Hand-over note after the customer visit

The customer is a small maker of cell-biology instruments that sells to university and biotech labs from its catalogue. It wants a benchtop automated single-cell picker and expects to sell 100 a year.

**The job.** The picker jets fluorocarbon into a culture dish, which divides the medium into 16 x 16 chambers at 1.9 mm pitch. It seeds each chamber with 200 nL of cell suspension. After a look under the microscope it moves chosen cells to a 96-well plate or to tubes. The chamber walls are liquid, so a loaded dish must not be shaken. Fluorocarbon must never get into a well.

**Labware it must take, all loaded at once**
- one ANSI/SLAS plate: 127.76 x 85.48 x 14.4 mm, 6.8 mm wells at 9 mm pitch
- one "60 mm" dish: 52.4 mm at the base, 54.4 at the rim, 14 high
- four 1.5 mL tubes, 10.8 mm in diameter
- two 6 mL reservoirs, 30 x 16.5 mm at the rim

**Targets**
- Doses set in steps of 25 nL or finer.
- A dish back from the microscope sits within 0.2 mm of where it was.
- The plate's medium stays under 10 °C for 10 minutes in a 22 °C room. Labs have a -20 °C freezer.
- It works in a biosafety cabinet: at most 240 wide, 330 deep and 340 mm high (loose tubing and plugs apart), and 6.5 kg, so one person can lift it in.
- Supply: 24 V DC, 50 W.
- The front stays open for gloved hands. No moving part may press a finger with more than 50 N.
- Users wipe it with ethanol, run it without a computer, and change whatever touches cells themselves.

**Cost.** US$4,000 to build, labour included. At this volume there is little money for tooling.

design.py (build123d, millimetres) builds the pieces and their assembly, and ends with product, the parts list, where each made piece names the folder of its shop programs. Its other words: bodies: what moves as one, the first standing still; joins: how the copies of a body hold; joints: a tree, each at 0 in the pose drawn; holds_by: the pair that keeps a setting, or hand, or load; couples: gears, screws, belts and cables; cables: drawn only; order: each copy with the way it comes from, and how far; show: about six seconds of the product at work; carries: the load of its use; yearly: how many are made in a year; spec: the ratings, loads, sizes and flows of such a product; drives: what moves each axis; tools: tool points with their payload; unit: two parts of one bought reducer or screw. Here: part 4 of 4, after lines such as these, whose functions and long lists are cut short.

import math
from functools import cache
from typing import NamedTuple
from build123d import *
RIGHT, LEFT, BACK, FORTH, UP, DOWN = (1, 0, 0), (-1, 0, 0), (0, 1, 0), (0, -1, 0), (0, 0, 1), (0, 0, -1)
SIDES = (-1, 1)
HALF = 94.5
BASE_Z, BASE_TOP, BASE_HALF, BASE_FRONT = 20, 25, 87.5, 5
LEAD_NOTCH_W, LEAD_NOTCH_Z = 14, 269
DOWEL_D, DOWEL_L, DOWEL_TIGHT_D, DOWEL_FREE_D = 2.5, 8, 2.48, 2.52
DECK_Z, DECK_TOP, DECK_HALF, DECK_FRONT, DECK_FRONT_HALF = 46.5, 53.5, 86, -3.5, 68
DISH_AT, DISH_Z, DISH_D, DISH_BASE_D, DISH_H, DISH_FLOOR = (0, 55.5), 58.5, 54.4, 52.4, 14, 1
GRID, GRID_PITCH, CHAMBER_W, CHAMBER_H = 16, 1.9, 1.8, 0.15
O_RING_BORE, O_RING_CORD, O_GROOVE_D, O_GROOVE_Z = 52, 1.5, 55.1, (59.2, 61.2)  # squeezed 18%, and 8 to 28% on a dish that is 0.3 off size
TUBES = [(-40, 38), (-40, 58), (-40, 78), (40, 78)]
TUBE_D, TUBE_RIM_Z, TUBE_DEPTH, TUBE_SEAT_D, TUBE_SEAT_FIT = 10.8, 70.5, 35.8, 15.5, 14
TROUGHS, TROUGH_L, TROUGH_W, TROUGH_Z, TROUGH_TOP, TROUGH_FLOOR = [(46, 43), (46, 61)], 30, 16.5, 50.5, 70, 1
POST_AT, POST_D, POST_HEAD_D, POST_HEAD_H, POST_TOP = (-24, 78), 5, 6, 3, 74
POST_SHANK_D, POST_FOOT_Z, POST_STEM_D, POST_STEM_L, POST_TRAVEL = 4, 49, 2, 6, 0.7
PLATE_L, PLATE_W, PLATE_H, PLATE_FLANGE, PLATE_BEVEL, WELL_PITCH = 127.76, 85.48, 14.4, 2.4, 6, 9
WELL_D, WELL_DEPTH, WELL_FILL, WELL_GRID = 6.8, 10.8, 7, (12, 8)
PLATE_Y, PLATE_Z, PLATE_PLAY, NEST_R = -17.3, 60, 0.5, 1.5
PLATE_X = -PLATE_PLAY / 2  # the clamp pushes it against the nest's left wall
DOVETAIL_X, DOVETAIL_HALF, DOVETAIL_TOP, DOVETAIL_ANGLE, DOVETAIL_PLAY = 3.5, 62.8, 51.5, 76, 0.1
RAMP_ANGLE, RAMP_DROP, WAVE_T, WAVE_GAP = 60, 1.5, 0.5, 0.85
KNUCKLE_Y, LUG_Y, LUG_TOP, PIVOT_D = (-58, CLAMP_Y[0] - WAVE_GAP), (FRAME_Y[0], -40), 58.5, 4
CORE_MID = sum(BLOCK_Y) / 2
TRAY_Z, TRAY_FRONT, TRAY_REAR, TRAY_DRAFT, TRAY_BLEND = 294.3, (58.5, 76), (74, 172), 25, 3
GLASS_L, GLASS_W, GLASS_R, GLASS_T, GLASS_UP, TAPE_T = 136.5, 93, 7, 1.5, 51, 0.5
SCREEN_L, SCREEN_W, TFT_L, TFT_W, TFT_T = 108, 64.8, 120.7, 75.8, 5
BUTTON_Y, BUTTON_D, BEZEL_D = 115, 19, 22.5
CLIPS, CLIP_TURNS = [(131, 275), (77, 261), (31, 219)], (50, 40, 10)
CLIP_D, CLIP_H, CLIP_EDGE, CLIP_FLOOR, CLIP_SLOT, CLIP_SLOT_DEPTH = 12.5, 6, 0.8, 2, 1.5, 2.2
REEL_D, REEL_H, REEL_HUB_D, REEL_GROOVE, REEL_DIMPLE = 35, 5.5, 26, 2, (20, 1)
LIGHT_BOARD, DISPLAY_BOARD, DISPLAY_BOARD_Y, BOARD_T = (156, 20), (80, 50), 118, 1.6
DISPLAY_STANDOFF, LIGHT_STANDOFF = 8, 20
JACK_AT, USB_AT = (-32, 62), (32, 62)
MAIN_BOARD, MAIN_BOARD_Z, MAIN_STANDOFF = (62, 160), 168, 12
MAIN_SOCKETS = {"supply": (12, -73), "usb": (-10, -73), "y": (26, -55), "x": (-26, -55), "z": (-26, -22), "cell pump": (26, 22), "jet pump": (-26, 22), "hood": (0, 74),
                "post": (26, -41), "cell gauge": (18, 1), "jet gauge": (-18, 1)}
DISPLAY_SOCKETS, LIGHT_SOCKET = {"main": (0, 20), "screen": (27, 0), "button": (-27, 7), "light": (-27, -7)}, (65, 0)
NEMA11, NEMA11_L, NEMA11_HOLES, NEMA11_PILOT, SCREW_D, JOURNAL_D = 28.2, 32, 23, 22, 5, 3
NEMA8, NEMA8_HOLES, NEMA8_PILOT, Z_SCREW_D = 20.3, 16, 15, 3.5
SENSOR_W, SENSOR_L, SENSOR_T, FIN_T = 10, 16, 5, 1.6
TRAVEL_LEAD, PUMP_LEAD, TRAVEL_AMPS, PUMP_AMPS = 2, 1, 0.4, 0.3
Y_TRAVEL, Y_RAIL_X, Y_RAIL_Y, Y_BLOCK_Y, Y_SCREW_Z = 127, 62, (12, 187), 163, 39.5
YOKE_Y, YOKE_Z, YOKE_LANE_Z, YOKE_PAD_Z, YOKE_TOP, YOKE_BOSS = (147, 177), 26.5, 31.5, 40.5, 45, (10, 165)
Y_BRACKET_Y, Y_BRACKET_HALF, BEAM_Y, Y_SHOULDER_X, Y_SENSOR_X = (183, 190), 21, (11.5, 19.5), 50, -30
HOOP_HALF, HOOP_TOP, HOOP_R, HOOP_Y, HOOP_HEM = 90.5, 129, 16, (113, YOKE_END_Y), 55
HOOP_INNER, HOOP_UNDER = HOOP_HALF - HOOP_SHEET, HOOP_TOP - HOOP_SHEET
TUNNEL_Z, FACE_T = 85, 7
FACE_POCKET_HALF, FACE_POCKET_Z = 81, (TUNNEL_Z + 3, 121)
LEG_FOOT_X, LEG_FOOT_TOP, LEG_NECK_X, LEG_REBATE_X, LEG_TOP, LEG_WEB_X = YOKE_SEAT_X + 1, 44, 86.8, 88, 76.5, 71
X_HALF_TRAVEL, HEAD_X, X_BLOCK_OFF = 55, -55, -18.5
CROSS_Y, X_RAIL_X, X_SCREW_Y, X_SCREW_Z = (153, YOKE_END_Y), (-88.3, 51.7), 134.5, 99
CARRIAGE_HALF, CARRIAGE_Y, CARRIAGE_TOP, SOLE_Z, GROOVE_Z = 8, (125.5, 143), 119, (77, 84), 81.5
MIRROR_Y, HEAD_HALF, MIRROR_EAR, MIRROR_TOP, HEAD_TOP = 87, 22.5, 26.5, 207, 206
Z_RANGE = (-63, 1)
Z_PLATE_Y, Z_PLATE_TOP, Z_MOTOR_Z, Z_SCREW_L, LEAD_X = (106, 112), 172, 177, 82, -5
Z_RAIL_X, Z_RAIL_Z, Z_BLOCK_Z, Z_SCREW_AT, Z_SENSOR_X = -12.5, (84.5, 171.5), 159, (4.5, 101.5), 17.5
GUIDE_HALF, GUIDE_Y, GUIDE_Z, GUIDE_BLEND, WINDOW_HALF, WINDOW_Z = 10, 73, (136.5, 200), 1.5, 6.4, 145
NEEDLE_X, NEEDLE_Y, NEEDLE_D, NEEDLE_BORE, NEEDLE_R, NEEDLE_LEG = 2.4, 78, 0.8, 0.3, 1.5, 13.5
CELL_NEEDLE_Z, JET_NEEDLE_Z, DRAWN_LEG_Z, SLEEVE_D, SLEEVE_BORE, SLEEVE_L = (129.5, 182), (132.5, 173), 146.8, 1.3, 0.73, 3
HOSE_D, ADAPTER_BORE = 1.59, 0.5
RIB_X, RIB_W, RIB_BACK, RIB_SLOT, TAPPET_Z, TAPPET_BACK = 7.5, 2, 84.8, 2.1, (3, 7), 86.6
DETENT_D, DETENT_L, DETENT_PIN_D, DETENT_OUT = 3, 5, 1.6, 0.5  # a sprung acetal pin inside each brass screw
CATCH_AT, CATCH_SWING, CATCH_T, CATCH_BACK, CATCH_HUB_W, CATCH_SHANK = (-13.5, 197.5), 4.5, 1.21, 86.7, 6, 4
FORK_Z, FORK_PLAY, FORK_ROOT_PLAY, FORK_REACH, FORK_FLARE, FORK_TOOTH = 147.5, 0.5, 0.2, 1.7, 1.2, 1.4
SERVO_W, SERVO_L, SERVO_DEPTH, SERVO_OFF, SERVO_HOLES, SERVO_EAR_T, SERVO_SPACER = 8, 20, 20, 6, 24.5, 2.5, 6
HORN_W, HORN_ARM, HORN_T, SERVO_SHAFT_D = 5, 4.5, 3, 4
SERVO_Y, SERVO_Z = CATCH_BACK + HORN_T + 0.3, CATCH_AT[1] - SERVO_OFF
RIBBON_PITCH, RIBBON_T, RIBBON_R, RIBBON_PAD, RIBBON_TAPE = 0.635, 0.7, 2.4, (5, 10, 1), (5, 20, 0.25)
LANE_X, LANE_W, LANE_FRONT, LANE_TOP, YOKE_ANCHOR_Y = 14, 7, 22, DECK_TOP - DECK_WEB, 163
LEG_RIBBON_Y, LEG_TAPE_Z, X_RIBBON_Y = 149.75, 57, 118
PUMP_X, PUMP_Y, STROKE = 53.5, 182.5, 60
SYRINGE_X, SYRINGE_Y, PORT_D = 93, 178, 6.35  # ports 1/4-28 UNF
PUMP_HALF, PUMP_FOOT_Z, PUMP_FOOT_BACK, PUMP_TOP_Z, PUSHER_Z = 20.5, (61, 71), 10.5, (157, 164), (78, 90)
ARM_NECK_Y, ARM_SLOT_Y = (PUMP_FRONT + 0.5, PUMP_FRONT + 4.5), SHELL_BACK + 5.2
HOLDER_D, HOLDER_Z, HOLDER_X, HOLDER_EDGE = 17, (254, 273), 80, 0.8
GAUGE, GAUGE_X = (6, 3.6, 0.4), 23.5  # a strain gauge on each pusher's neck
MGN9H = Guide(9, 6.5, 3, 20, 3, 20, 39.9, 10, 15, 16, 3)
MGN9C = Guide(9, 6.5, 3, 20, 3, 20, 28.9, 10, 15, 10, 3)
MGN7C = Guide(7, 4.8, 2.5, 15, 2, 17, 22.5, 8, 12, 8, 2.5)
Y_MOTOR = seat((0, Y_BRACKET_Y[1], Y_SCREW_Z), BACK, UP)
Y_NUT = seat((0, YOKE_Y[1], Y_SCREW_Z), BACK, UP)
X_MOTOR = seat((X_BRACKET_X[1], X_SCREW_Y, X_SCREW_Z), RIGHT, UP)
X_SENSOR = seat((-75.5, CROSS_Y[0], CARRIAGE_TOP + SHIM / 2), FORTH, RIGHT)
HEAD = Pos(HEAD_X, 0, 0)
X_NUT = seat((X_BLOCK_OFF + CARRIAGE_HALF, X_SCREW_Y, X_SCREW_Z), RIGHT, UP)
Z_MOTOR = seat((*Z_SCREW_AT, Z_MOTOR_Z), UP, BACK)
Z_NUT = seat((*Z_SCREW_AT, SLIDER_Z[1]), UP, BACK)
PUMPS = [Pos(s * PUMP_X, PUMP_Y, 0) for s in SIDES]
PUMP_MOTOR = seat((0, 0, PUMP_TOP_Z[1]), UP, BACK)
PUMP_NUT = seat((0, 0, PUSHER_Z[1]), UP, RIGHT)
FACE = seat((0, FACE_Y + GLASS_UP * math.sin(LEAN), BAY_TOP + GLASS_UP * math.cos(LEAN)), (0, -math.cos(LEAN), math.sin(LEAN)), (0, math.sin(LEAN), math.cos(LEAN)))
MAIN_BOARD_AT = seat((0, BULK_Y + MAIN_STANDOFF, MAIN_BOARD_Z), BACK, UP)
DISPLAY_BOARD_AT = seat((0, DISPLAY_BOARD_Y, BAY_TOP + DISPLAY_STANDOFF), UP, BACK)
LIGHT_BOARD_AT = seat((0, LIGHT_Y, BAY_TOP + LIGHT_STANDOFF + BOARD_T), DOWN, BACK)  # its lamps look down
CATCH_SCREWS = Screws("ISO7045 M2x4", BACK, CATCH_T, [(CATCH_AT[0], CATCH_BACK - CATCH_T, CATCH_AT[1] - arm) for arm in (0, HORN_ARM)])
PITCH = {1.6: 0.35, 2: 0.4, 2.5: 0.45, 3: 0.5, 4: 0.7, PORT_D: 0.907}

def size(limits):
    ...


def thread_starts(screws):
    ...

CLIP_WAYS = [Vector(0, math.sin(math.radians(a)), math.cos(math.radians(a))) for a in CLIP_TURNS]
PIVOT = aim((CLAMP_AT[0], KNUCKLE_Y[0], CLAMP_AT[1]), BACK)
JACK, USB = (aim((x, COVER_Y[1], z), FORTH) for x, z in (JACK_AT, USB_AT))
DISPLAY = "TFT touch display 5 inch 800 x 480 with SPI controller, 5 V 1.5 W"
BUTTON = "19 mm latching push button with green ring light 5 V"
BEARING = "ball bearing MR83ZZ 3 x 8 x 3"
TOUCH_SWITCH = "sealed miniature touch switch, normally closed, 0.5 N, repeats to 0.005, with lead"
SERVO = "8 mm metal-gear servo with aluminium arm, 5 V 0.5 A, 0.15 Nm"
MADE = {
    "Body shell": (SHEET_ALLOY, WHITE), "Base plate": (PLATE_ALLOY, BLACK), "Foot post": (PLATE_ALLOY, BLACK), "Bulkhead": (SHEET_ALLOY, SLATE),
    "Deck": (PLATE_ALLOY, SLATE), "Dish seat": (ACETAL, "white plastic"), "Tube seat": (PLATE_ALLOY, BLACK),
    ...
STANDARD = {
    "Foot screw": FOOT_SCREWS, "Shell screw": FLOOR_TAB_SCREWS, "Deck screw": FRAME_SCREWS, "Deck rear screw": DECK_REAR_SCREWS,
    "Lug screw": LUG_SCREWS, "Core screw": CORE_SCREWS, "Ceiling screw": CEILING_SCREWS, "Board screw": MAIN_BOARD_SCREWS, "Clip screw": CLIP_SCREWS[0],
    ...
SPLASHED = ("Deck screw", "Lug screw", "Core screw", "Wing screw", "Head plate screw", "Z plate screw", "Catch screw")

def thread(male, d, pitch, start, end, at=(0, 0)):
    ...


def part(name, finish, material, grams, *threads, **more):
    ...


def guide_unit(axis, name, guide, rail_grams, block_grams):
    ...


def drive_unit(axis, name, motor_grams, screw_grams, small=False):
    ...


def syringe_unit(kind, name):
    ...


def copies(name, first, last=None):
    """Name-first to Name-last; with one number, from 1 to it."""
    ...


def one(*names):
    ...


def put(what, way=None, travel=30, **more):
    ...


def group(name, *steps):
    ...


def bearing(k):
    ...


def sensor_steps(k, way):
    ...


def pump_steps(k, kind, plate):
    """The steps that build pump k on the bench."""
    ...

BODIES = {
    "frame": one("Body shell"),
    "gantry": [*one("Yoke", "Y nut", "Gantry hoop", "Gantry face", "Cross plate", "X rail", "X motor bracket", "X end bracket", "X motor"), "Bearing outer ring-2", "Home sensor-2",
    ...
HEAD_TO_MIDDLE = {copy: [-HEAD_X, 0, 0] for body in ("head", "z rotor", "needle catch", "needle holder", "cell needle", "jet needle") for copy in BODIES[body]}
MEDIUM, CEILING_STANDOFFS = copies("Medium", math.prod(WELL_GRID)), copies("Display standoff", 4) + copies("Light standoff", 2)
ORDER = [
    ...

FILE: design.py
    group("z stage", put("Z plate-1"), put(one("Z rail", "Z block"), FORTH), put(copies("Z rail screw", 3), FORTH), put("Z rail screw-4", FORTH, aside={"Z block-1": [0, 0, -40]}), *sensor_steps(3, FORTH),
          put("Z slider-1", FORTH), put(copies("Slider screw", 4), FORTH), put("@z drive", UP, 90), put(copies("Z top screw", 2), UP), put(copies("Z nut screw", 2), DOWN)),
    group("cell needle", put("Cell needle-1"), put("Tip sleeve-1", DOWN, 10), put("Hose ferrule-1", LEFT, 10), put("Cell shuttle-1", BACK, 10)),
    group("jet needle", put("Jet needle-1"), put("Hose ferrule-2", RIGHT, 10), put("Jet shuttle-1", BACK, 10)),
    group("needle holder", put("Needle holder-1"), put("@cell needle", UP, 80), put("@jet needle", UP, 80), put(copies("Needle screw", 4), FORTH)),
    group("head plate", put("Head plate-1"), put(copies("Servo spacer", 2), BACK), put(one("Catch servo", "Catch horn"), BACK), put(copies("Servo screw", 2), BACK),
          put("Needle catch-1", FORTH), put(copies("Catch screw", 2), FORTH)),
    group("x drive", put("X motor bracket-1"), put(one("X motor", "X lead screw", "X nut"), RIGHT, 170), put(copies("X motor screw", 4), LEFT)),
    group("face", put("Gantry face-1"), put("Ribbon pad-5", BACK)),
    group("x end", put("X end bracket-1"), put(bearing(2), RIGHT)),
    group("gantry", put("Cross plate-1"), put("Leg tape-1", RIGHT), put("Leg tape-2", LEFT), put(one("X rail", "X block"), FORTH), put(copies("X rail screw", 2, 4), FORTH), put("X rail screw-1", FORTH, aside={"X block-1": [40, 0, 0]}),
          *sensor_steps(2, FORTH), put("X carriage-1", FORTH), put(copies("Carriage screw", 4), FORTH), put("X flag-1", FORTH), put(copies("Flag screw", 2), UP), put("Ribbon pad-6", UP, 60),
          put("@x drive", RIGHT, 190), put(copies("X bracket screw", 2), BACK), put(copies("X nut screw", 2), LEFT), put("@x end", LEFT), put(copies("X bracket screw", 3, 4), BACK),
          put("Gantry hoop-1", UP, 110), put(copies("Hoop screw", 2), LEFT), put(copies("Hoop screw", 3, 4), RIGHT),
          put("@face", FORTH, 40), put(copies("Hoop screw", 5, 6), LEFT), put(copies("Hoop screw", 7, 8), RIGHT),
          put("@z stage", FORTH, 40), put(copies("Z plate screw", 2), DOWN), put("@head plate", FORTH, 40), put(copies("Head plate screw", 4), FORTH),
          put("@needle holder", FORTH), put(copies("Wing screw", 4), FORTH)),
    group("y drive", put("Y motor bracket-1"), put(one("Y motor", "Y lead screw", "Y nut"), BACK, 190), put(copies("Y motor screw", 4), FORTH)),
    group("y end", put("Front beam-1"), put(bearing(1), BACK)),
    group("yoke", put("Yoke-1"), put(copies("Dowel", 2), UP), put(copies("Ribbon pad", 3, 4), UP)),
    group("chassis", put("Base plate-1"), put(copies("Foot post", 4), DOWN), put(copies("Foot screw", 4), UP), put(copies("Rubber foot", 4), DOWN),
          put(one("Y rail", "Y block"), UP), put(["Y rail-2", "Y block-2"], UP), put(copies("Y rail screw", 4) + copies("Y rail screw", 6, 9), UP),
          put(["Y rail screw-5", "Y rail screw-10"], UP, aside={"Y block-1": [0, -10, 0], "Y block-2": [0, -10, 0]}),
          *sensor_steps(1, UP), put("@yoke", UP), put(copies("Yoke screw", 8), UP), put("@y drive", BACK, 220), put(copies("Base screw", 2), DOWN), put(copies("Y nut screw", 2), FORTH),
          put("@y end", FORTH), put(copies("Base screw", 3, 4), DOWN), put("@gantry", UP, 40), put(copies("Leg screw", 2), DOWN)),
    group("bulkhead", put("Bulkhead-1"), put(copies("Main standoff", 6), FORTH)),
    group("deck", put("Deck-1"), put(copies("Tube seat", 4), UP), put(one("Datum post", "Datum plunger"), UP), put(copies("Cap rail", 2), UP), put("Dowel-3", UP),
          put(copies("Ribbon pad", 2) + copies("Ribbon pad", 7, 8), DOWN)),
    group("dish", put("Dish ring-1"), put("Dish O-ring-1", UP, 10), put("Dish-1", UP, 10), put("Chamber grid-1", UP)),
    *pump_steps(1, "Cell", "Left pump plate-1"), *pump_steps(2, "Jet", "Right pump plate-1"),
    group("ceiling", put("Bay ceiling-1"), put(CEILING_STANDOFFS, DOWN), put("Diffuser-1", UP), put(one("Display board", "Light board"), UP), put(copies("Board screw", 6), UP)),
    group("display", put(one("Display bezel", "Display panel")), put("Display tape-1", tuple(-FACE.z_dir))),
    group("hood", put("Hood-1"), put(copies("Insert", 3), LEFT), put(copies("Insert", 4, 6), RIGHT), put(copies("Insert", 7, 10), DOWN), put("@display", tuple(FACE.z_dir)),
          put(one("Button", "Button cap"), UP, 40), put("Button nut-1", DOWN, 40), put("@ceiling", DOWN), put(copies("Ceiling screw", 4), DOWN)),
    group("cover", put("Rear cover-1"), put(copies("Insert", 11, 12), DOWN), put(one("Power socket", "USB socket"), BACK), put(one("Power socket nut", "USB socket nut"), FORTH)),
    group("frame", put("Plate frame-1"), put(copies("Magnet", 2), DOWN), put("Clamp lug-1", UP), put(copies("Lug screw", 2), DOWN)),
    group("core", put("Cooling core-1"), put(copies("Magnet", 3, 4), UP)),
    group("cooling block", put("Block shell-1"), put("Foam pad-1", UP, 50), put("Foam liner-1", UP), put("Foam liner-2", UP), put("@core", UP), put(copies("Core screw", 2), DOWN)),
    put("Body shell-1"), put("@chassis", UP, 290), put(copies("Shell screw", 4), DOWN), put("@bulkhead", UP, 270), put(copies("Shell screw", 5, 12), BACK),
    put("@deck", FORTH, 180), put(copies("Deck screw", 2), UP), put("Dish seat-1", UP), put("Deck screw-7", UP),
    put(["@pump 1"], BACK, 70), put(["@pump 2"], BACK, 70), put(copies("Pump plate screw", 6), BACK), put(copies("Deck rear screw", 4), BACK),
    put("Main board-1", BACK, 40), put(copies("Board screw", 7, 12), BACK), put("@hood", UP, 100),
    put([*copies("Tube clip", 2), "Tube reel-1"], LEFT), put(copies("Tube clip", 3, 5), RIGHT), put(copies("Clip screw", 3), LEFT), put(copies("Clip screw", 4, 6), RIGHT),
    put("@cover", BACK, 80), put(copies("Cover top screw", 2), BACK, 80), put(copies("Cover foot screw", 2), DOWN, 15),
    put(copies("Insulator", 4), UP), put("@frame", UP, 40), put(copies("Deck screw", 3, 6), UP), put("@cooling block", FORTH, 70),
    put("Well plate-1", UP), put("Plate clamp-1", UP), put("Wave washer-1", UP), put("Pivot screw-1", FORTH),
    put(MEDIUM, UP, 15), put("@dish", UP), put(copies("Reservoir", 2), UP),
    *(put(f"Micro tube-{k}", UP, 40, turn={"at": [x, y, TUBE_RIM_Z], "axis": list(UP), "angle": math.copysign(35, x)}, aside=HEAD_TO_MIDDLE)  # a twist tucks the cap under the rail
      for k, (x, y) in enumerate(TUBES, 1)),
]


def slide(name, on, moves, at, axis, limits, **more):
    return {"name": name, "type": "slide", "on": on, "moves": moves, "at": list(at), "axis": list(axis), "range": list(limits), **more}


def rotor(name, on, place):
    return {"name": f"{name} screw", "type": "hinge", "on": on, "moves": f"{name} rotor", "at": list(place.position), "axis": list(Plane(place).z_dir)}


def drive(joint, axis, k, lead, amps, motor, efficiency, speed):
    """The force of a stepper on its screw, at the current that its driver is set to: two thirds of its holding torque while it runs, less the drag of detent and preloaded nut."""
    torque_per_amp, drag = motor
    rated, peak = (round(2 * math.pi * (share * amps * torque_per_amp - drag) * efficiency / lead * 1000) for share in (2 / 3, 1))
    return {"joint": joint, "by": [f"{axis} motor-{k}", f"{axis} lead screw-{k}"], "rated": rated, "peak": peak, "speed": speed, "brake": False}


NEMA11_TORQUES, NEMA8_TORQUES = (0.06 / 0.67, 0.01), (0.025 / 0.5, 0.0045)  # N m an ampere, and N m of drag
AXES = [("y", "Y", 1, TRAVEL_LEAD, TRAVEL_AMPS, NEMA11_TORQUES, 0.45, 50), ("x", "X", 1, TRAVEL_LEAD, TRAVEL_AMPS, NEMA11_TORQUES, 0.45, 50),
        ("z", "Z", 1, TRAVEL_LEAD, TRAVEL_AMPS, NEMA8_TORQUES, 0.5, 25),
        ("cell pump", "Pump", 1, PUMP_LEAD, PUMP_AMPS, NEMA11_TORQUES, 0.3, 5), ("jet pump", "Pump", 2, PUMP_LEAD, PUMP_AMPS, NEMA11_TORQUES, 0.3, 5)]


class Needle(NamedTuple):
    """A needle's joint, its side, its tip as parked, and the height of its leg."""
    joint: str
    side: int
    tip: tuple
    leg_z: float

    @property
    def drop(self):
        """How far it is drawn down, until its shuttle's rib stops in the slot."""
        return round(self.leg_z - DRAWN_LEG_Z, 1)

    def over(self, x, y):
        """The gantry's move that brings it over a place on the bed."""
        return {"x": round(x - self.tip[0], 2), "y": round(y - self.tip[1], 2)}

    def down_to(self, z):
        """The move of Z that brings its tip, once drawn, to that height."""
        return {"z": round(z - self.tip[2] + self.drop, 2)}

    def at_fork(self, setting, off=0):
        """The move of Z that brings its tappet so far above the middle of the fork."""
        return {"z": round(FORK_Z + off - self.leg_z - setting - sum(TAPPET_Z) / 2, 2)}


# One needle works at a time: drawn, the cell needle reaches the tubes' floors and the jet needle the reservoirs', while the parked one stays above the labware
CELL, JET = (Needle(joint, s, (HEAD_X + s * NEEDLE_X, NEEDLE_Y, z[0]), z[1]) for joint, s, z in zip(("cell needle", "jet needle"), SIDES, (CELL_NEEDLE_Z, JET_NEEDLE_Z)))
NEEDLE_LIFT, CHANGE_Z = 40, -45  # with the holder lowered, a shuttle lifts out of its slit, and takes needle and tube along
TRAVEL_Z, GRID_HALF, DISH_WORK_Z = 80, GRID * GRID_PITCH / 2, DISH_Z + DISH_FLOOR + 0.5
WASH_TUBES = {CELL: TUBES[2], JET: TUBES[3]}  # fluorocarbon sinks in ethanol to where the cell needle dips, so the jet needle has its own
DEEPEST = {CELL: TUBE_RIM_Z - TUBE_DEPTH + 1, JET: TROUGH_Z + TROUGH_FLOOR + 0.5}


def step(seconds, *moves, **more):
    return {"move": {joint: value for move in moves for joint, value in move.items()}, "seconds": seconds, **more}


def shift(needle, start, end):
    """The catch takes the shuttle's tappet and holds it still while Z moves, so the needle slips to its new setting in the holder."""
    return [step(0.2, needle.at_fork(start)), step(0.1, {"needle catch": -needle.side * CATCH_SWING}),
            step(0.3, needle.at_fork(end, math.copysign(FORK_PLAY, start - end)), {needle.joint: end}), step(0.1, {"needle catch": 0})]


def visit(needle, place, z, *work):
    return [step(0.25, needle.over(*place)), step(0.15, needle.down_to(z)), *work, step(0.15, needle.down_to(TRAVEL_Z))]


def wash(needle):
    """A dip in a full tube of ethanol, deeper than in any sample."""
    return visit(needle, WASH_TUBES[needle], DEEPEST[needle] - 0.3)


def draw(needle):
    """The drawn needle must trip the post at its height; it is washed before it works."""
    return [*shift(needle, 0, -needle.drop), *visit(needle, POST_AT, POST_TOP), *wash(needle)]


def park(needle):
    """Washed and parked, the needle must leave the post alone at that height."""
    return [*wash(needle), *shift(needle, -needle.drop, 0), *visit(needle, POST_AT, POST_TOP - POST_TRAVEL / 2)]


def run(body, radius, *corners):
    """A cable's way on one body: straight between the corners, and bent round each."""
    corners = [Vector(c) for c in corners]
    ways = [(b - a).normalized() for a, b in zip(corners, corners[1:])]
    points = [(corners[0], ways[0])]
    for corner, before, after in zip(corners[1:], ways, ways[1:]):
        lead = radius * math.tan(math.radians(before.get_angle(after)) / 2)
        points += [(corner - before * lead, before), (corner + after * lead, after)]
    points.append((corners[-1], ways[-1]))
    return [[body, list(p), list(way)] for k, (p, way) in enumerate(points) if not k or (p - points[k - 1][0]).length > 0.2]


def cable(d, finish, *runs):
    return {"d": d, "finish": finish, "through": [point for points in runs for point in points]}


def plug(place, socket, height, pin=0):
    """The first two corners of a lead that leaves a board's socket."""
    return [place.from_local_coords((socket[0], socket[1] + pin, BOARD_T + z)) for z in (0, height)]


def main_plug(name, height, pin=0):
    return plug(MAIN_BOARD_AT, MAIN_SOCKETS[name], height, pin)


def fixed_lead(d, *corners):
    return cable(d, "black rubber", run("frame", 3 * d + 0.1, *corners))


# One nine-core ribbon, 5.7 x 0.7, climbs each leg: X the left, Z the right. It turns in its plane by 45 degree folds, and is taped down along all its fixed runs.
# Its four motor cores, three sensor cores and two servo cores (spare in X) lie side by side, and each strip is drawn by its thickness, with bends for folds
MOTOR_STRIP, SENSOR_STRIP, SERVO_STRIP = (RIBBON_PITCH * cores for cores in (-2.5, 1, 3.5))
STRIP_PLUGS = {MOTOR_STRIP: (10, 3), SENSOR_STRIP: (14, -4), SERVO_STRIP: (18, -9)}
LYING = RIBBON_T / 2 + 0.03
ON_PAD = RIBBON_PAD[2] + LYING
UNDER_DECK, ON_YOKE, ON_LEG = LANE_TOP - ON_PAD, YOKE_LANE_Z + ON_PAD, LEG_REBATE_X - RIBBON_TAPE[2] - LYING
IN_HOOP, UNDER_ROOF, HOOP_RIBBON_Y = HOOP_INNER - LYING - 0.1, HOOP_UNDER - LYING - 0.1, 124
Y_BEND = YOKE_ANCHOR_Y - Y_TRAVEL / 2 - 3  # the bend rolls half as far as the gantry


def strip(offset, across, *corners):
    """The corners of a strip that lies so far across from the ribbon's middle."""
    return [Vector(corner) + Vector(across) * offset for corner in corners]


def gantry_ribbon(axis, s, offset, *rest):
    """From the main board, round a rolling bend in the deck's channel, over the yoke and up the rebate of a leg."""
    lane, y, fold_y, on_lane, on_pad, on_foot = s * LANE_X, LEG_RIBBON_Y, YOKE_Y[1] - 3, YOKE_LANE_Z + LYING, YOKE_PAD_Z + 1, LEG_FOOT_TOP + 0.6
    socket = main_plug(axis, *STRIP_PLUGS[offset])
    inward, step_x = (-s, 0, 0), s * (Y_RAIL_X - 16.7)
    *fixed, bend, anchor = strip(offset, inward, (lane, 180, 75), (lane, 170, 62), (lane, 170, UNDER_DECK), (lane, Y_BEND, UNDER_DECK),
                                 (lane, Y_BEND - (UNDER_DECK - ON_YOKE) / 2, (UNDER_DECK + ON_YOKE) / 2), (lane, YOKE_ANCHOR_Y, ON_YOKE))
    folds = strip(offset, (-s, 1, 0), (lane, fold_y, ON_YOKE)) + strip(offset, (s, 1, 0), (lane + s * 11, fold_y, ON_YOKE), (lane + s * 11, y, on_lane))
    climb = strip(offset, BACK, (step_x, y, on_lane), (step_x, y, on_pad), (s * (LEG_FOOT_X - 9), y, on_pad), (s * (LEG_FOOT_X - 2), y, on_foot), (s * ON_LEG, y, on_foot))
    return run("frame", RIBBON_R, *socket, *fixed) + [["frame", list(bend), list(DOWN)]] + run("gantry", RIBBON_R, anchor, *folds, *climb, *rest)


def x_ribbon(offset, *rest):
    """On forward round the end bracket, and up inside the hoop."""
    z = LEG_TAPE_Z + RIBBON_TAPE[1] / 2 + 3
    return gantry_ribbon("x", -1, offset, *strip(offset, (0, 1, 1), (-ON_LEG, LEG_RIBBON_Y, z), (-IN_HOOP, HOOP_RIBBON_Y, z)), *rest)


def z_ribbon(offset, *rest):
    """On behind and over the X motor, round a rolling bend in the gantry's face, under it, and up the Z plate."""
    x, y, on_plate, down = HEAD_X + LEAD_X, X_RIBBON_Y, CROSS_Y[0] - LYING - 0.1, HOOP_Y[0] + FACE_T + 3.5
    top, floor, low = FACE_POCKET_Z[1] - ON_PAD, FACE_POCKET_Z[0] + LYING + 0.1, GROOVE_Z + ON_PAD
    upper, bend, lower = strip(offset, FORTH, (x - 4, y, top), (x - 4 - (top - floor) / 2, y, (top + floor) / 2), (x - 4, y, floor))
    fixed = gantry_ribbon("z", 1, offset, *strip(offset, BACK, (ON_LEG, LEG_RIBBON_Y, LEG_TAPE_Z + RIBBON_TAPE[1] / 2 + 1)), *strip(offset, RIGHT, (82, on_plate, TUNNEL_Z - 1), (70, on_plate, top)),
                          *strip(offset, (1, -1, 0), (70, y, top)), upper)
    moving = run("head", RIBBON_R, lower, *strip(offset, (1, -1, 0), (x, y, floor)), *strip(offset, RIGHT, (x, down, floor), (x, down, low), (x, 109, low), (x, 109, 134), (x, 116, 141)), *rest)
    return cable(RIBBON_T, "grey plastic", fixed, [["gantry", list(bend), list(DOWN)]], moving)

def hose(s, needle, heights, *loop):
    """From the syringe, through the clips on the wall, and in a free loop, long enough for the far corner, to the needle's leg."""
    clip_x, nut_top = s * (HALF + CLIP_H - CLIP_SLOT_DEPTH + HOSE_D / 2 + 0.1), HOLDER_Z[1] + 22
    clips = [["frame", list(Vector(clip_x, *at) + way * k * CLIP_D / 2), list(-way)] for at, way in zip(CLIPS, CLIP_WAYS) for k in (1, -1)]
    if s < 0:  # round the reel
        (y, z), groove = CLIPS[1], s * (HALF + REEL_GROOVE / 2)
        clips[2:4] = [["frame", [groove, y + 14 * math.cos(a), z + 14 * math.sin(a)], [0, -math.sin(a), math.cos(a)]] for a in map(math.radians, (100, 125, 150))]
    leg = Vector(HEAD_X + s * (NEEDLE_X + NEEDLE_LEG), NEEDLE_Y, heights[1])
    points = [Vector(clips[-1][1]), *map(Vector, loop), leg]
    free = [["frame" if k < 3 else needle, list(p), list((after - before).normalized())] for k, (before, p, after) in enumerate(zip(points, points[1:], points[2:]))]
    # The tube goes on down to the nut's ferrule; its other end is drilled 0.7, pushed over the needle's leg and crimped
    return cable(HOSE_D, "white plastic", [["frame", [s * SYRINGE_X, SYRINGE_Y, nut_top], list(UP)], ["frame", [s * 95, 165, nut_top + 22], list(FORTH)]], clips, free, [[needle, list(leg), [-s, 0, 0]]])


def gauge_lead(s, kind):
    """From the main board down behind the pump, in a hanging loop to the pusher, and along its top to the gauge."""
    d, socket = 1, main_plug(f"{kind} gauge", 42)
    x, y, z = s * (PUMP_X + GAUGE_X - GAUGE[0] / 2), socket[1].Y, PUSHER_Z[1] + 0.53
    fixed = run("frame", 4 * d, *socket, (s * 32, y, 140), (s * 32, y, PUSHER_Z[1] + STROKE / 2))
    moving = run(f"{kind} pusher", 4 * d, (s * 64, y - 2, z - 8), (s * 64, y - 2, z), (x, PUMP_Y + 12, z), (x, PUMP_Y + sum(ARM_NECK_Y) / 2 + GAUGE[1] / 2, z))
    return cable(d, "black rubber", fixed, moving)


UNDER_PADS = DECK_Z - RIBBON_PAD[2] - 0.63
SCREEN_BACK = FACE.from_local_coords((DISPLAY_SOCKETS["screen"][0], 0, -GLASS_T - TAPE_T - TFT_T - 4))

# Electrics
# 24 V, 2.1 A (0.9 A with all motors running): from the desktop supply through the power socket, the supply lead, a 2 A fuse and a polarity diode to the converter and the motor switch.
# A 100 microfarad electrolytic damps the lead when it is plugged in live, and a surge diode clamps the rail.
# Motor rail, 24 V, 0.6 A: from the motor switch, a 60 V P-channel transistor, to the five drivers.
# 5 V, 1.5 A: a step-down converter on the main board, for the display (0.3 A), the bay light (0.12 A), the catch's servo (0.5 A), the button's ring and both 3.3 V regulators.
# 3.3 V: 0.17 A on the main board (controller, drivers' logic, home sensors, gauges), 0.3 A on the display board (radio).
# Y, X, Z (0.4 A a phase) and both pump motors (0.3 A): a TMC2226 driver each (2 A), through the axis's socket (2 A a pole). The screws hold their loads without brakes.
# Resistors fix these currents, so a pump pushes 32 N at most, and Y and X 37 N; their stall outputs and Z's go to the controller, which trips them at 19 N on a finger.
# Force gauges: a full bridge on each pusher, by its lead and 4-pole socket to a 24-bit converter. It reads at any speed, is tared on the plunger's drag,
# and stops the pump at 5 N more: 3 bar in the jet syringe, 12 bar in the cell syringe.
# Five home sensors: three poles of the axes' sockets, to inputs of the controller. X and Z are reached by ribbons that roll under the deck and in the gantry, between adhesive pads.
# Catch servo: supply and pulse by two more cores of the Z ribbon, and the sensor's return. Its 5 V are on only while the motor rail is.
# Datum post: its lead under the deck and a 2-pole socket, to an input. A needle that trips it more than 0.3 off its height, or trips it when parked, stops the run.
# Button: the display board's socket, and on through the hood lead. It latches, and only its closed contact holds the motor switch on: released, unplugged or with a broken wire,
# the drivers have no supply. The controller sees the motor rail fall, and homes the axes before it runs again.
# Display and bay light: their sockets on the display board. USB socket: the USB lead, to the controller. Needle holder: a black bonding wire to the Z plate.
CABLES = [
    hose(-1, "cell needle", CELL_NEEDLE_Z, (-102, 8, 185), (-118, -25, 166), (-130, -32, 161), (-135, -11, 169), (-108, 39, 184)),
    hose(1, "jet needle", JET_NEEDLE_Z, (83, 9, 182), (48, -18, 173), (4, -14, 166), (-19, 13, 165), (-31, 59, 174)),
    fixed_lead(2.5, *main_plug("supply", 28), (JACK_AT[0], 202, JACK_AT[1]), (JACK * Pos(0, 0, -13)).position),
    fixed_lead(2.5, *main_plug("usb", 28), (USB_AT[0], 202, USB_AT[1]), (USB * Pos(0, 0, -14)).position),
    fixed_lead(1.8, *main_plug("y", 38, 3), (0, 212, 80), (0, 212, Y_SCREW_Z + NEMA11 / 2)),
    fixed_lead(1.4, *main_plug("y", 14, -4), (-28, 188, 60), (Y_SENSOR_X, 205, 45), (Y_SENSOR_X, 205, BASE_TOP + 2.5), (Y_SENSOR_X, 196, BASE_TOP + 2.5)),
    *(fixed_lead(1.8, *main_plug(pump, 14, 3), (s * (PUMP_X - NEMA11 / 2), MAIN_BOARD_AT.origin.Y + BOARD_T + 14, MAIN_BOARD_Z + 25)) for s, pump in zip(SIDES, ("cell pump", "jet pump"))),
    *(fixed_lead(1.4, *main_plug(pump, 33, -4), (s * PUMP_X, 207, 150), (s * PUMP_X, 207, 72), (s * PUMP_X, PUMP_Y + PUMP_FOOT_BACK + SENSOR_T, 72)) for s, pump in zip(SIDES, ("cell pump", "jet pump"))),
    cable(RIBBON_T, "grey plastic", x_ribbon(MOTOR_STRIP, (-IN_HOOP, HOOP_RIBBON_Y + MOTOR_STRIP, 100)),
          run("gantry", HOOP_R - LYING, *strip(MOTOR_STRIP, BACK, (-IN_HOOP, HOOP_RIBBON_Y, 105), (-IN_HOOP, HOOP_RIBBON_Y, UNDER_ROOF), (-60, HOOP_RIBBON_Y, UNDER_ROOF))),
          run("gantry", RIBBON_R, *strip(MOTOR_STRIP, BACK, (50, HOOP_RIBBON_Y, UNDER_ROOF), (60, HOOP_RIBBON_Y, UNDER_ROOF), (60, HOOP_RIBBON_Y, X_SCREW_Z + NEMA11 / 2)))),
    cable(RIBBON_T, "grey plastic", x_ribbon(SENSOR_STRIP, (-IN_HOOP, HOOP_RIBBON_Y + SENSOR_STRIP, 110), (-84, 150.5, 118), (X_SENSOR.origin.X - 3, 150.5, 118))),
    z_ribbon(MOTOR_STRIP, (HEAD_X + Z_SCREW_AT[0], 116, 195), (HEAD_X + Z_SCREW_AT[0], Z_SCREW_AT[1] + NEMA8 / 2, 195)),
    z_ribbon(SENSOR_STRIP, (HEAD_X + 27, 116, 158), (HEAD_X + 27, 103.5, 158), (HEAD_X + Z_SENSOR_X + SENSOR_W / 2, 103.5, 158)),
    z_ribbon(SERVO_STRIP, (HEAD_X + CATCH_AT[0], 116, 186), (HEAD_X + CATCH_AT[0], SERVO_Y + SERVO_DEPTH, 186)),
    fixed_lead(1.2, *main_plug("post", 19), (-20, 192.6, 100), (POST_AT[0], 178, 70), (POST_AT[0], 178, UNDER_PADS), (*POST_AT, UNDER_PADS), (*POST_AT, POST_FOOT_Z)),
    *(gauge_lead(s, kind) for s, kind in zip(SIDES, ("cell", "jet"))),
    cable(0.8, "black rubber", [["needle holder", [HEAD_X + GUIDE_HALF, 83.5, 144], list(RIGHT)], ["needle holder", [HEAD_X + 25, 84, 144], [1, 0.2, -0.1]],
                                ["head", [HEAD_X + 33.5, 100, 125], [0, 0.4, -1]], ["head", [HEAD_X + HEAD_HALF, sum(Z_PLATE_Y) / 2, 108], list(LEFT)]]),
    fixed_lead(3, *main_plug("hood", 16), (0, MAIN_BOARD_AT.origin.Y + BOARD_T + 16, LEAD_NOTCH_Z), *reversed(plug(DISPLAY_BOARD_AT, DISPLAY_SOCKETS["main"], LEAD_NOTCH_Z - DISPLAY_BOARD_AT.origin.Z - BOARD_T))),
    fixed_lead(2.5, *plug(DISPLAY_BOARD_AT, DISPLAY_SOCKETS["screen"], 17), SCREEN_BACK - FACE.z_dir * 26, SCREEN_BACK),
    fixed_lead(2, *plug(DISPLAY_BOARD_AT, DISPLAY_SOCKETS["button"], 20), (0, BUTTON_Y, 245), (0, BUTTON_Y, TRAY_Z - 30)),
    fixed_lead(1.8, *plug(DISPLAY_BOARD_AT, DISPLAY_SOCKETS["light"], 16 + LIGHT_STANDOFF - DISPLAY_STANDOFF), *(LIGHT_BOARD_AT.from_local_coords((*LIGHT_SOCKET, z)) for z in (-16, 0))),
]

product = {
    "name": "Automated single-cell picker",
    "yearly": 100,
    "pieces": {
        **{name: {"folder": name.lower().replace(" ", "_"), "material": material, "finish": finish} for name, (material, finish) in MADE.items()},
        # The screws of the gantry, head and pumps are set with threadlocker, which isn't listed as a join
        **{name: {"bought": screws.spec, **({"finish": "stainless steel"} if name in SPLASHED else {})} for name, screws in STANDARD.items()},
        "Needle screw": part("spring plunger M3x5 with locking patch, acetal pin, 2 to 3.5 N", "brass", "brass", 0.2, thread(True, DETENT_D, PITCH[DETENT_D], DETENT_L, 0)),
        "Hose ferrule": part("crimp ferrule 2 x 5.5 for 1/16 inch tube", "stainless steel", "stainless steel", 0.06),
        "Datum post": part(TOUCH_SWITCH, "blackened steel", "stainless steel", 2), "Datum plunger": part(TOUCH_SWITCH, "stainless steel", "stainless steel", 0.8),
        "Catch servo": part(SERVO, "black plastic", "aluminium", 7.5),
        "Catch horn": part(SERVO, "aluminium", "aluminium", 0.5, *({"male": False, "d": 2, "pitch": PITCH[2], "from": list(p), "to": [p[0], p[1] + HORN_T + 0.5, p[2]]} for p in thread_starts(CATCH_SCREWS))),
        "Servo spacer": part("spacer 2.2 x 4 x 6", "aluminium", "aluminium", 0.15),
        "Force gauge": part("full-bridge foil strain gauge 350 ohm, with lead", "#c8862a plastic", "polyimide", 0.02),
        "Dish O-ring": {"bought": f"ORING {O_RING_BORE}x{O_RING_CORD}", "material": "silicone", "finish": "white plastic"},
        "Rubber foot": {"bought": "FOOT 14x3"}, "Insert": {"bought": "INSERT M3x5"}, "Magnet": {"bought": "MAGNET 6x3"},
        "Dowel": {"bought": f"ISO2338 {DOWEL_D}x{DOWEL_L}", "finish": "stainless steel"},
        "Insulator": part("insulating spacer 3.2 x 8 x 3", "black plastic", "phenolic laminate", 0.2),
        "Wave washer": {"bought": "DIN137 M4", "finish": "blackened steel"},
        **{f"{name} standoff": {"bought": f"STANDOFF M3x{h}"} for name, h in (("Main", MAIN_STANDOFF), ("Display", DISPLAY_STANDOFF), ("Light", LIGHT_STANDOFF))},
        "Bearing outer ring": part(BEARING, "steel", "bearing steel 100Cr6", 0.5), "Bearing inner ring": part(BEARING, "steel", "bearing steel 100Cr6", 0.2),
        "Power socket": {"bought": "JACK 5.5x2.1"}, "Power socket nut": {"bought": "ISO4035 M8x1"},
        "USB socket": part("USB-C panel socket M16x1", "black plastic", "PA6", 6, thread(True, 16, 1, 0, -14)),
        "USB socket nut": part("panel nut M16x1", "stainless steel", "brass", 3, thread(False, 16, 1, 0, 3)),
        "Button": part(BUTTON, "stainless steel", "stainless steel", 18, thread(True, BUTTON_D, 1, 0, -16)),
        "Button cap": part(BUTTON, "#8fe0a0 plastic", "PC", 1),
        "Button nut": part("panel nut M19x1", "stainless steel", "brass", 3, thread(False, BUTTON_D, 1, 0, 3)),
        "Display bezel": part(DISPLAY, "#050506 plastic", "glass", 21), "Display panel": part(DISPLAY, "#262d6e plastic", "glass", 100),
        "Pivot screw": part("shoulder screw 4 x 6 M3 with locking patch", "stainless steel", "stainless steel", 1.5, thread(True, 3, PITCH[3], -size(KNUCKLE_Y) - WAVE_GAP, -size(KNUCKLE_Y) - WAVE_GAP - 5)),
        "Thumb screw": part("knurled thumb screw M3x18", "aluminium", "stainless steel", 5, thread(True, 3, PITCH[3], 0, -18)),
        "Ribbon pad": part("double-sided adhesive foam pad 5 x 10 x 1", "grey plastic", "foam", 0.03),
        "Leg tape": part("double-sided acrylic tape 5 x 20 x 0.25", "grey plastic", "foam", 0.02),
        "Home sensor": part("slotted photo-interrupter 3 mm gap, 3.3 V, with lead", "black plastic", "PBT", 1),
        **guide_unit("Y", "linear guide MGN9H stainless, 175 long", MGN9H, 66, 26), **guide_unit("X", "linear guide MGN9C stainless, 140 long", MGN9C, 53, 16),
        **guide_unit("Z", "linear guide MGN7C stainless, 87 long", MGN7C, 19, 10),
        **drive_unit("Y", "NEMA 11 lead screw stepper motor 0.06 Nm 0.67 A, 5 x 2 screw 174 long with preloaded nut", 105, 31),
        **drive_unit("X", "NEMA 11 lead screw stepper motor 0.06 Nm 0.67 A, 5 x 2 screw 144 long with preloaded nut", 105, 26),
        **drive_unit("Z", "NEMA 8 lead screw stepper motor 0.025 Nm 0.5 A, 3.5 x 2 screw 82 long with preloaded nut", 54, 8, small=True),
        **drive_unit("Pump", "NEMA 11 lead screw stepper motor 0.06 Nm 0.67 A, 5 x 1 screw 97 long with preloaded nut", 105, 19),
        "Guide shaft": part("hardened ground shaft 4 h6 x 100", "stainless steel", "stainless steel", 10),
        "Ball bush": part("linear ball bush LM4LUU", "stainless steel", "steel", 4),
        **syringe_unit("Cell", "glass syringe 250 microlitres, 60 mm stroke, 1/4-28"), **syringe_unit("Jet", "glass syringe 1 mL, 60 mm stroke, 1/4-28"),
        "Port adapter": part("PEEK adapter 1/4-28 male to female", "#d2b080 plastic", "PEEK", 1.5,
                             thread(True, PORT_D, PITCH[PORT_D], HOLDER_Z[1], HOLDER_Z[0] + 7), thread(False, PORT_D, PITCH[PORT_D], HOLDER_Z[1] + 9.5, HOLDER_Z[1] + 2.5)),
        "Tube nut": part("PEEK flangeless nut 1/4-28 with ferrule", "#d2b080 plastic", "PEEK", 1, thread(True, PORT_D, PITCH[PORT_D], HOLDER_Z[1] + 12, HOLDER_Z[1] + 2.5)),
        "Jet needle": part("bent jet needle 0.8 with 60 micrometre orifice", "stainless steel", "stainless steel", 0.2),
        "Tip sleeve": part("PTFE heat-shrink sleeve, 1.3 x 0.73 when shrunk free", "white plastic", "PTFE", 0.01),
        "Well plate": part("96-well microplate ANSI/SLAS", "clear", "PS", 45, prop=True),
        "Medium": part("culture medium, 0.25 mL", "#ff7af0 plastic", "water", 0.25, prop=True),
        "Dish": part("culture dish 60 mm", "clear", "PS", 6),  # it lifts off with its ring
        "Chamber grid": part("culture medium in 256 fluid-walled chambers", "#f0605a plastic", "water", 0.13, prop=True),
        "Micro tube": part("microcentrifuge tube 1.5 mL", "#dbe6f2 plastic", "PP", 1, prop=True),
        "Reservoir": part("reagent reservoir 6 mL", "clear", "PS", 2, prop=True),
    },
    "bodies": BODIES,
    "joins": [
        *([f"Rubber foot-{k}", f"Foot post-{k}", "glue"] for k in range(1, 5)),
        *([c, "Deck-1", "glue"] for c in (*copies("Tube seat", 4), "Datum post-1", *copies("Cap rail", 2))),
        *([c, "Plate frame-1", "glue"] for c in copies("Magnet", 2)), *([c, "Cooling core-1", "glue"] for c in copies("Magnet", 3, 4)),
        *([c, "Hood-1", "press"] for c in copies("Insert", 10)), *([c, "Rear cover-1", "press"] for c in copies("Insert", 11, 12)),  # knurled, and melted in
        *([c, "Bay ceiling-1", "press"] for c in CEILING_STANDOFFS), *([c, "Bulkhead-1", "press"] for c in copies("Main standoff", 6)),
        *([c, "Display tape-1", "glue"] for c in one("Hood", "Display bezel")), ["Diffuser-1", "Bay ceiling-1", "glue"],
        # Bearings and bushes slide into place with a retaining compound that lets go when warmed
        *([f"Bearing outer ring-{k}", c, "glue"] for k, c in enumerate((*one("Front beam", "X end bracket"), *copies("Pump foot block", 2)), 1)),
        *([f"Bearing inner ring-{k}", c, "glue"] for k, c in enumerate((*one("Y lead screw", "X lead screw"), *copies("Pump lead screw", 2)), 1)),
        *([f"Ball bush-{k}", f"Pusher-{(k + 1) // 2}", "glue"] for k in range(1, 5)),
        *([f"Ribbon pad-{k}", c, "glue"] for k, c in enumerate(one("Deck", "Deck", "Yoke", "Yoke", "Gantry face", "X carriage", "Deck", "Deck"), 1)),
        *([c, "Cross plate-1", "glue"] for c in copies("Leg tape", 2)), *([f"Dowel-{k}", c, "press"] for k, c in enumerate(one("Yoke", "Yoke", "Deck"), 1)),
        *([f"Hose ferrule-{k}", c, "crimp"] for k, c in enumerate(one("Cell needle", "Jet needle"), 1)), *([f"{kind} needle-1", f"{kind} shuttle-1", "glue"] for kind in ("Cell", "Jet")),
        *([f"Force gauge-{k}", f"Pusher-{k}", "glue"] for k in (1, 2)), ["Dish O-ring-1", "Dish-1", "press"],
        ["Tip sleeve-1", "Cell needle-1", "press"],  # shrunk on by heat
        *([f"Syringe guard-{k}", f"{kind} hub-1", "rests"] for k, kind in ((1, "Cell"), (2, "Jet"))),  # and the hub's thread clamps it
        ["Well plate-1", "Plate frame-1", "rests"], ["Dish-1", "Dish seat-1", "rests"], ["Chamber grid-1", "Dish-1", "rests"], *([c, "Deck-1", "rests"] for c in copies("Reservoir", 2)),
        *([f"Micro tube-{k}", f"Tube seat-{k}", "rests"] for k in range(1, 5)), *([c, "Well plate-1", "rests"] for c in MEDIUM),
    ],
    "joints": [
        slide("y", "frame", "gantry", Y_NUT.origin, BACK, (-Y_TRAVEL, 0)),
        slide("x", "gantry", "head", (HEAD * X_NUT.location).position, RIGHT, (-X_HALF_TRAVEL - HEAD_X, X_HALF_TRAVEL - HEAD_X)),
        slide("z", "head", "needle holder", (HEAD * Z_NUT.location).position, UP, Z_RANGE),
        *(slide(f"{kind} pump", "frame", f"{kind} pusher", (p * PUMP_NUT.location).position, UP, (0, STROKE)) for kind, p in zip(("cell", "jet"), PUMPS)),
        rotor("y", "frame", Y_MOTOR.location), rotor("x", "gantry", X_MOTOR.location), rotor("z", "head", HEAD * Z_MOTOR.location),
        *(rotor(f"{kind} pump", "frame", p * PUMP_MOTOR.location) for kind, p in zip(("cell", "jet"), PUMPS)),
        *(slide(n.joint, "needle holder", n.joint, n.tip, UP, (-n.drop, NEEDLE_LIFT), holds_by=[f"Needle screw-{k}", BODIES[n.joint][0]], comes_out=True, after={**n.over(*WASH_TUBES[n]), "z": CHANGE_Z})
          for k, n in enumerate((CELL, JET), 3)),
        {"name": "needle catch", "type": "hinge", "on": "head", "moves": "needle catch", "at": [HEAD_X + CATCH_AT[0], SERVO_Y, CATCH_AT[1]], "axis": list(BACK), "range": [-CATCH_SWING, CATCH_SWING]},
        {"name": "plate clamp", "type": "hinge", "on": "frame", "moves": "plate clamp", "at": list(PIVOT.position), "axis": list(BACK), "range": [0, 258], "holds_by": one("Wave washer", "Plate clamp")},
        slide("cooling block", "frame", "cooling block", (DOVETAIL_X, CORE_MID, DOVETAIL_TOP), FORTH, (0, 62), comes_out=True),  # two pairs of magnets hold it home
    ],
    "couples": [{"follows": f"{joint} screw", "drive": joint, "ratio": -360 / lead, "between": [f"{axis} lead screw-{k}", f"{axis} nut-{k}"], "unit": True} for joint, axis, k, lead, *_ in AXES],
    "drives": [*(drive(*axis) for axis in AXES), {"joint": "needle catch", "by": one("Catch servo", "Catch horn"), "rated": 0.05, "peak": 0.15, "speed": 400, "brake": False}],
    "tools": [{"on": "Cell needle-1", "at": list(CELL.tip), "payload_kg": 0.01}, {"on": "Jet needle-1", "at": list(JET.tip), "payload_kg": 0.01}],
    "carries": [{"on": ["Plate frame-1"], "newtons": 8}],
    "cables": CABLES,
    "order": ORDER,
    "show": [
        *draw(JET),
        *visit(JET, (-GRID_HALF, DISH_AT[1] + GRID_HALF), DISH_WORK_Z,  # it jets two walls of the grid
               step(0.4, JET.over(GRID_HALF, DISH_AT[1] + GRID_HALF), {"jet pump": 20}, steady=True),
               step(0.4, JET.over(GRID_HALF, DISH_AT[1] - GRID_HALF), {"jet pump": 40, "cell pump": 45}, steady=True)),
        *visit(JET, TROUGHS[0], DEEPEST[JET], step(0.3, {"jet pump": 0})),  # and refills from the floor of a reservoir
        *park(JET),
        *draw(CELL),
        *visit(CELL, TUBES[1], DEEPEST[CELL], step(0.3, {"cell pump": 5})),  # it draws cells from the tip of a tube,
        *visit(CELL, (GRID_PITCH / 2, DISH_AT[1] + GRID_PITCH / 2), DISH_WORK_Z, step(0.2, {"cell pump": 10}), step(0.2, {"cell pump": 5})),  # seeds a chamber and picks from it,
        *visit(CELL, (PLATE_X + 5.5 * WELL_PITCH, PLATE_Y - 3.5 * WELL_PITCH), PLATE_Z + PLATE_H - WELL_DEPTH + WELL_FILL + 0.5, step(0.3, {"cell pump": 45})),  # and serves the far corner well on its centre
        *park(CELL),
        step(0.3, {"z": 0, "cell pump": 0}),
        step(0.3, {"x": 0, "y": 0}),
    ],
    "spec": {"size": [210, 300, 300], "grams": 5400, "volts": 24, "watts": 50},
}
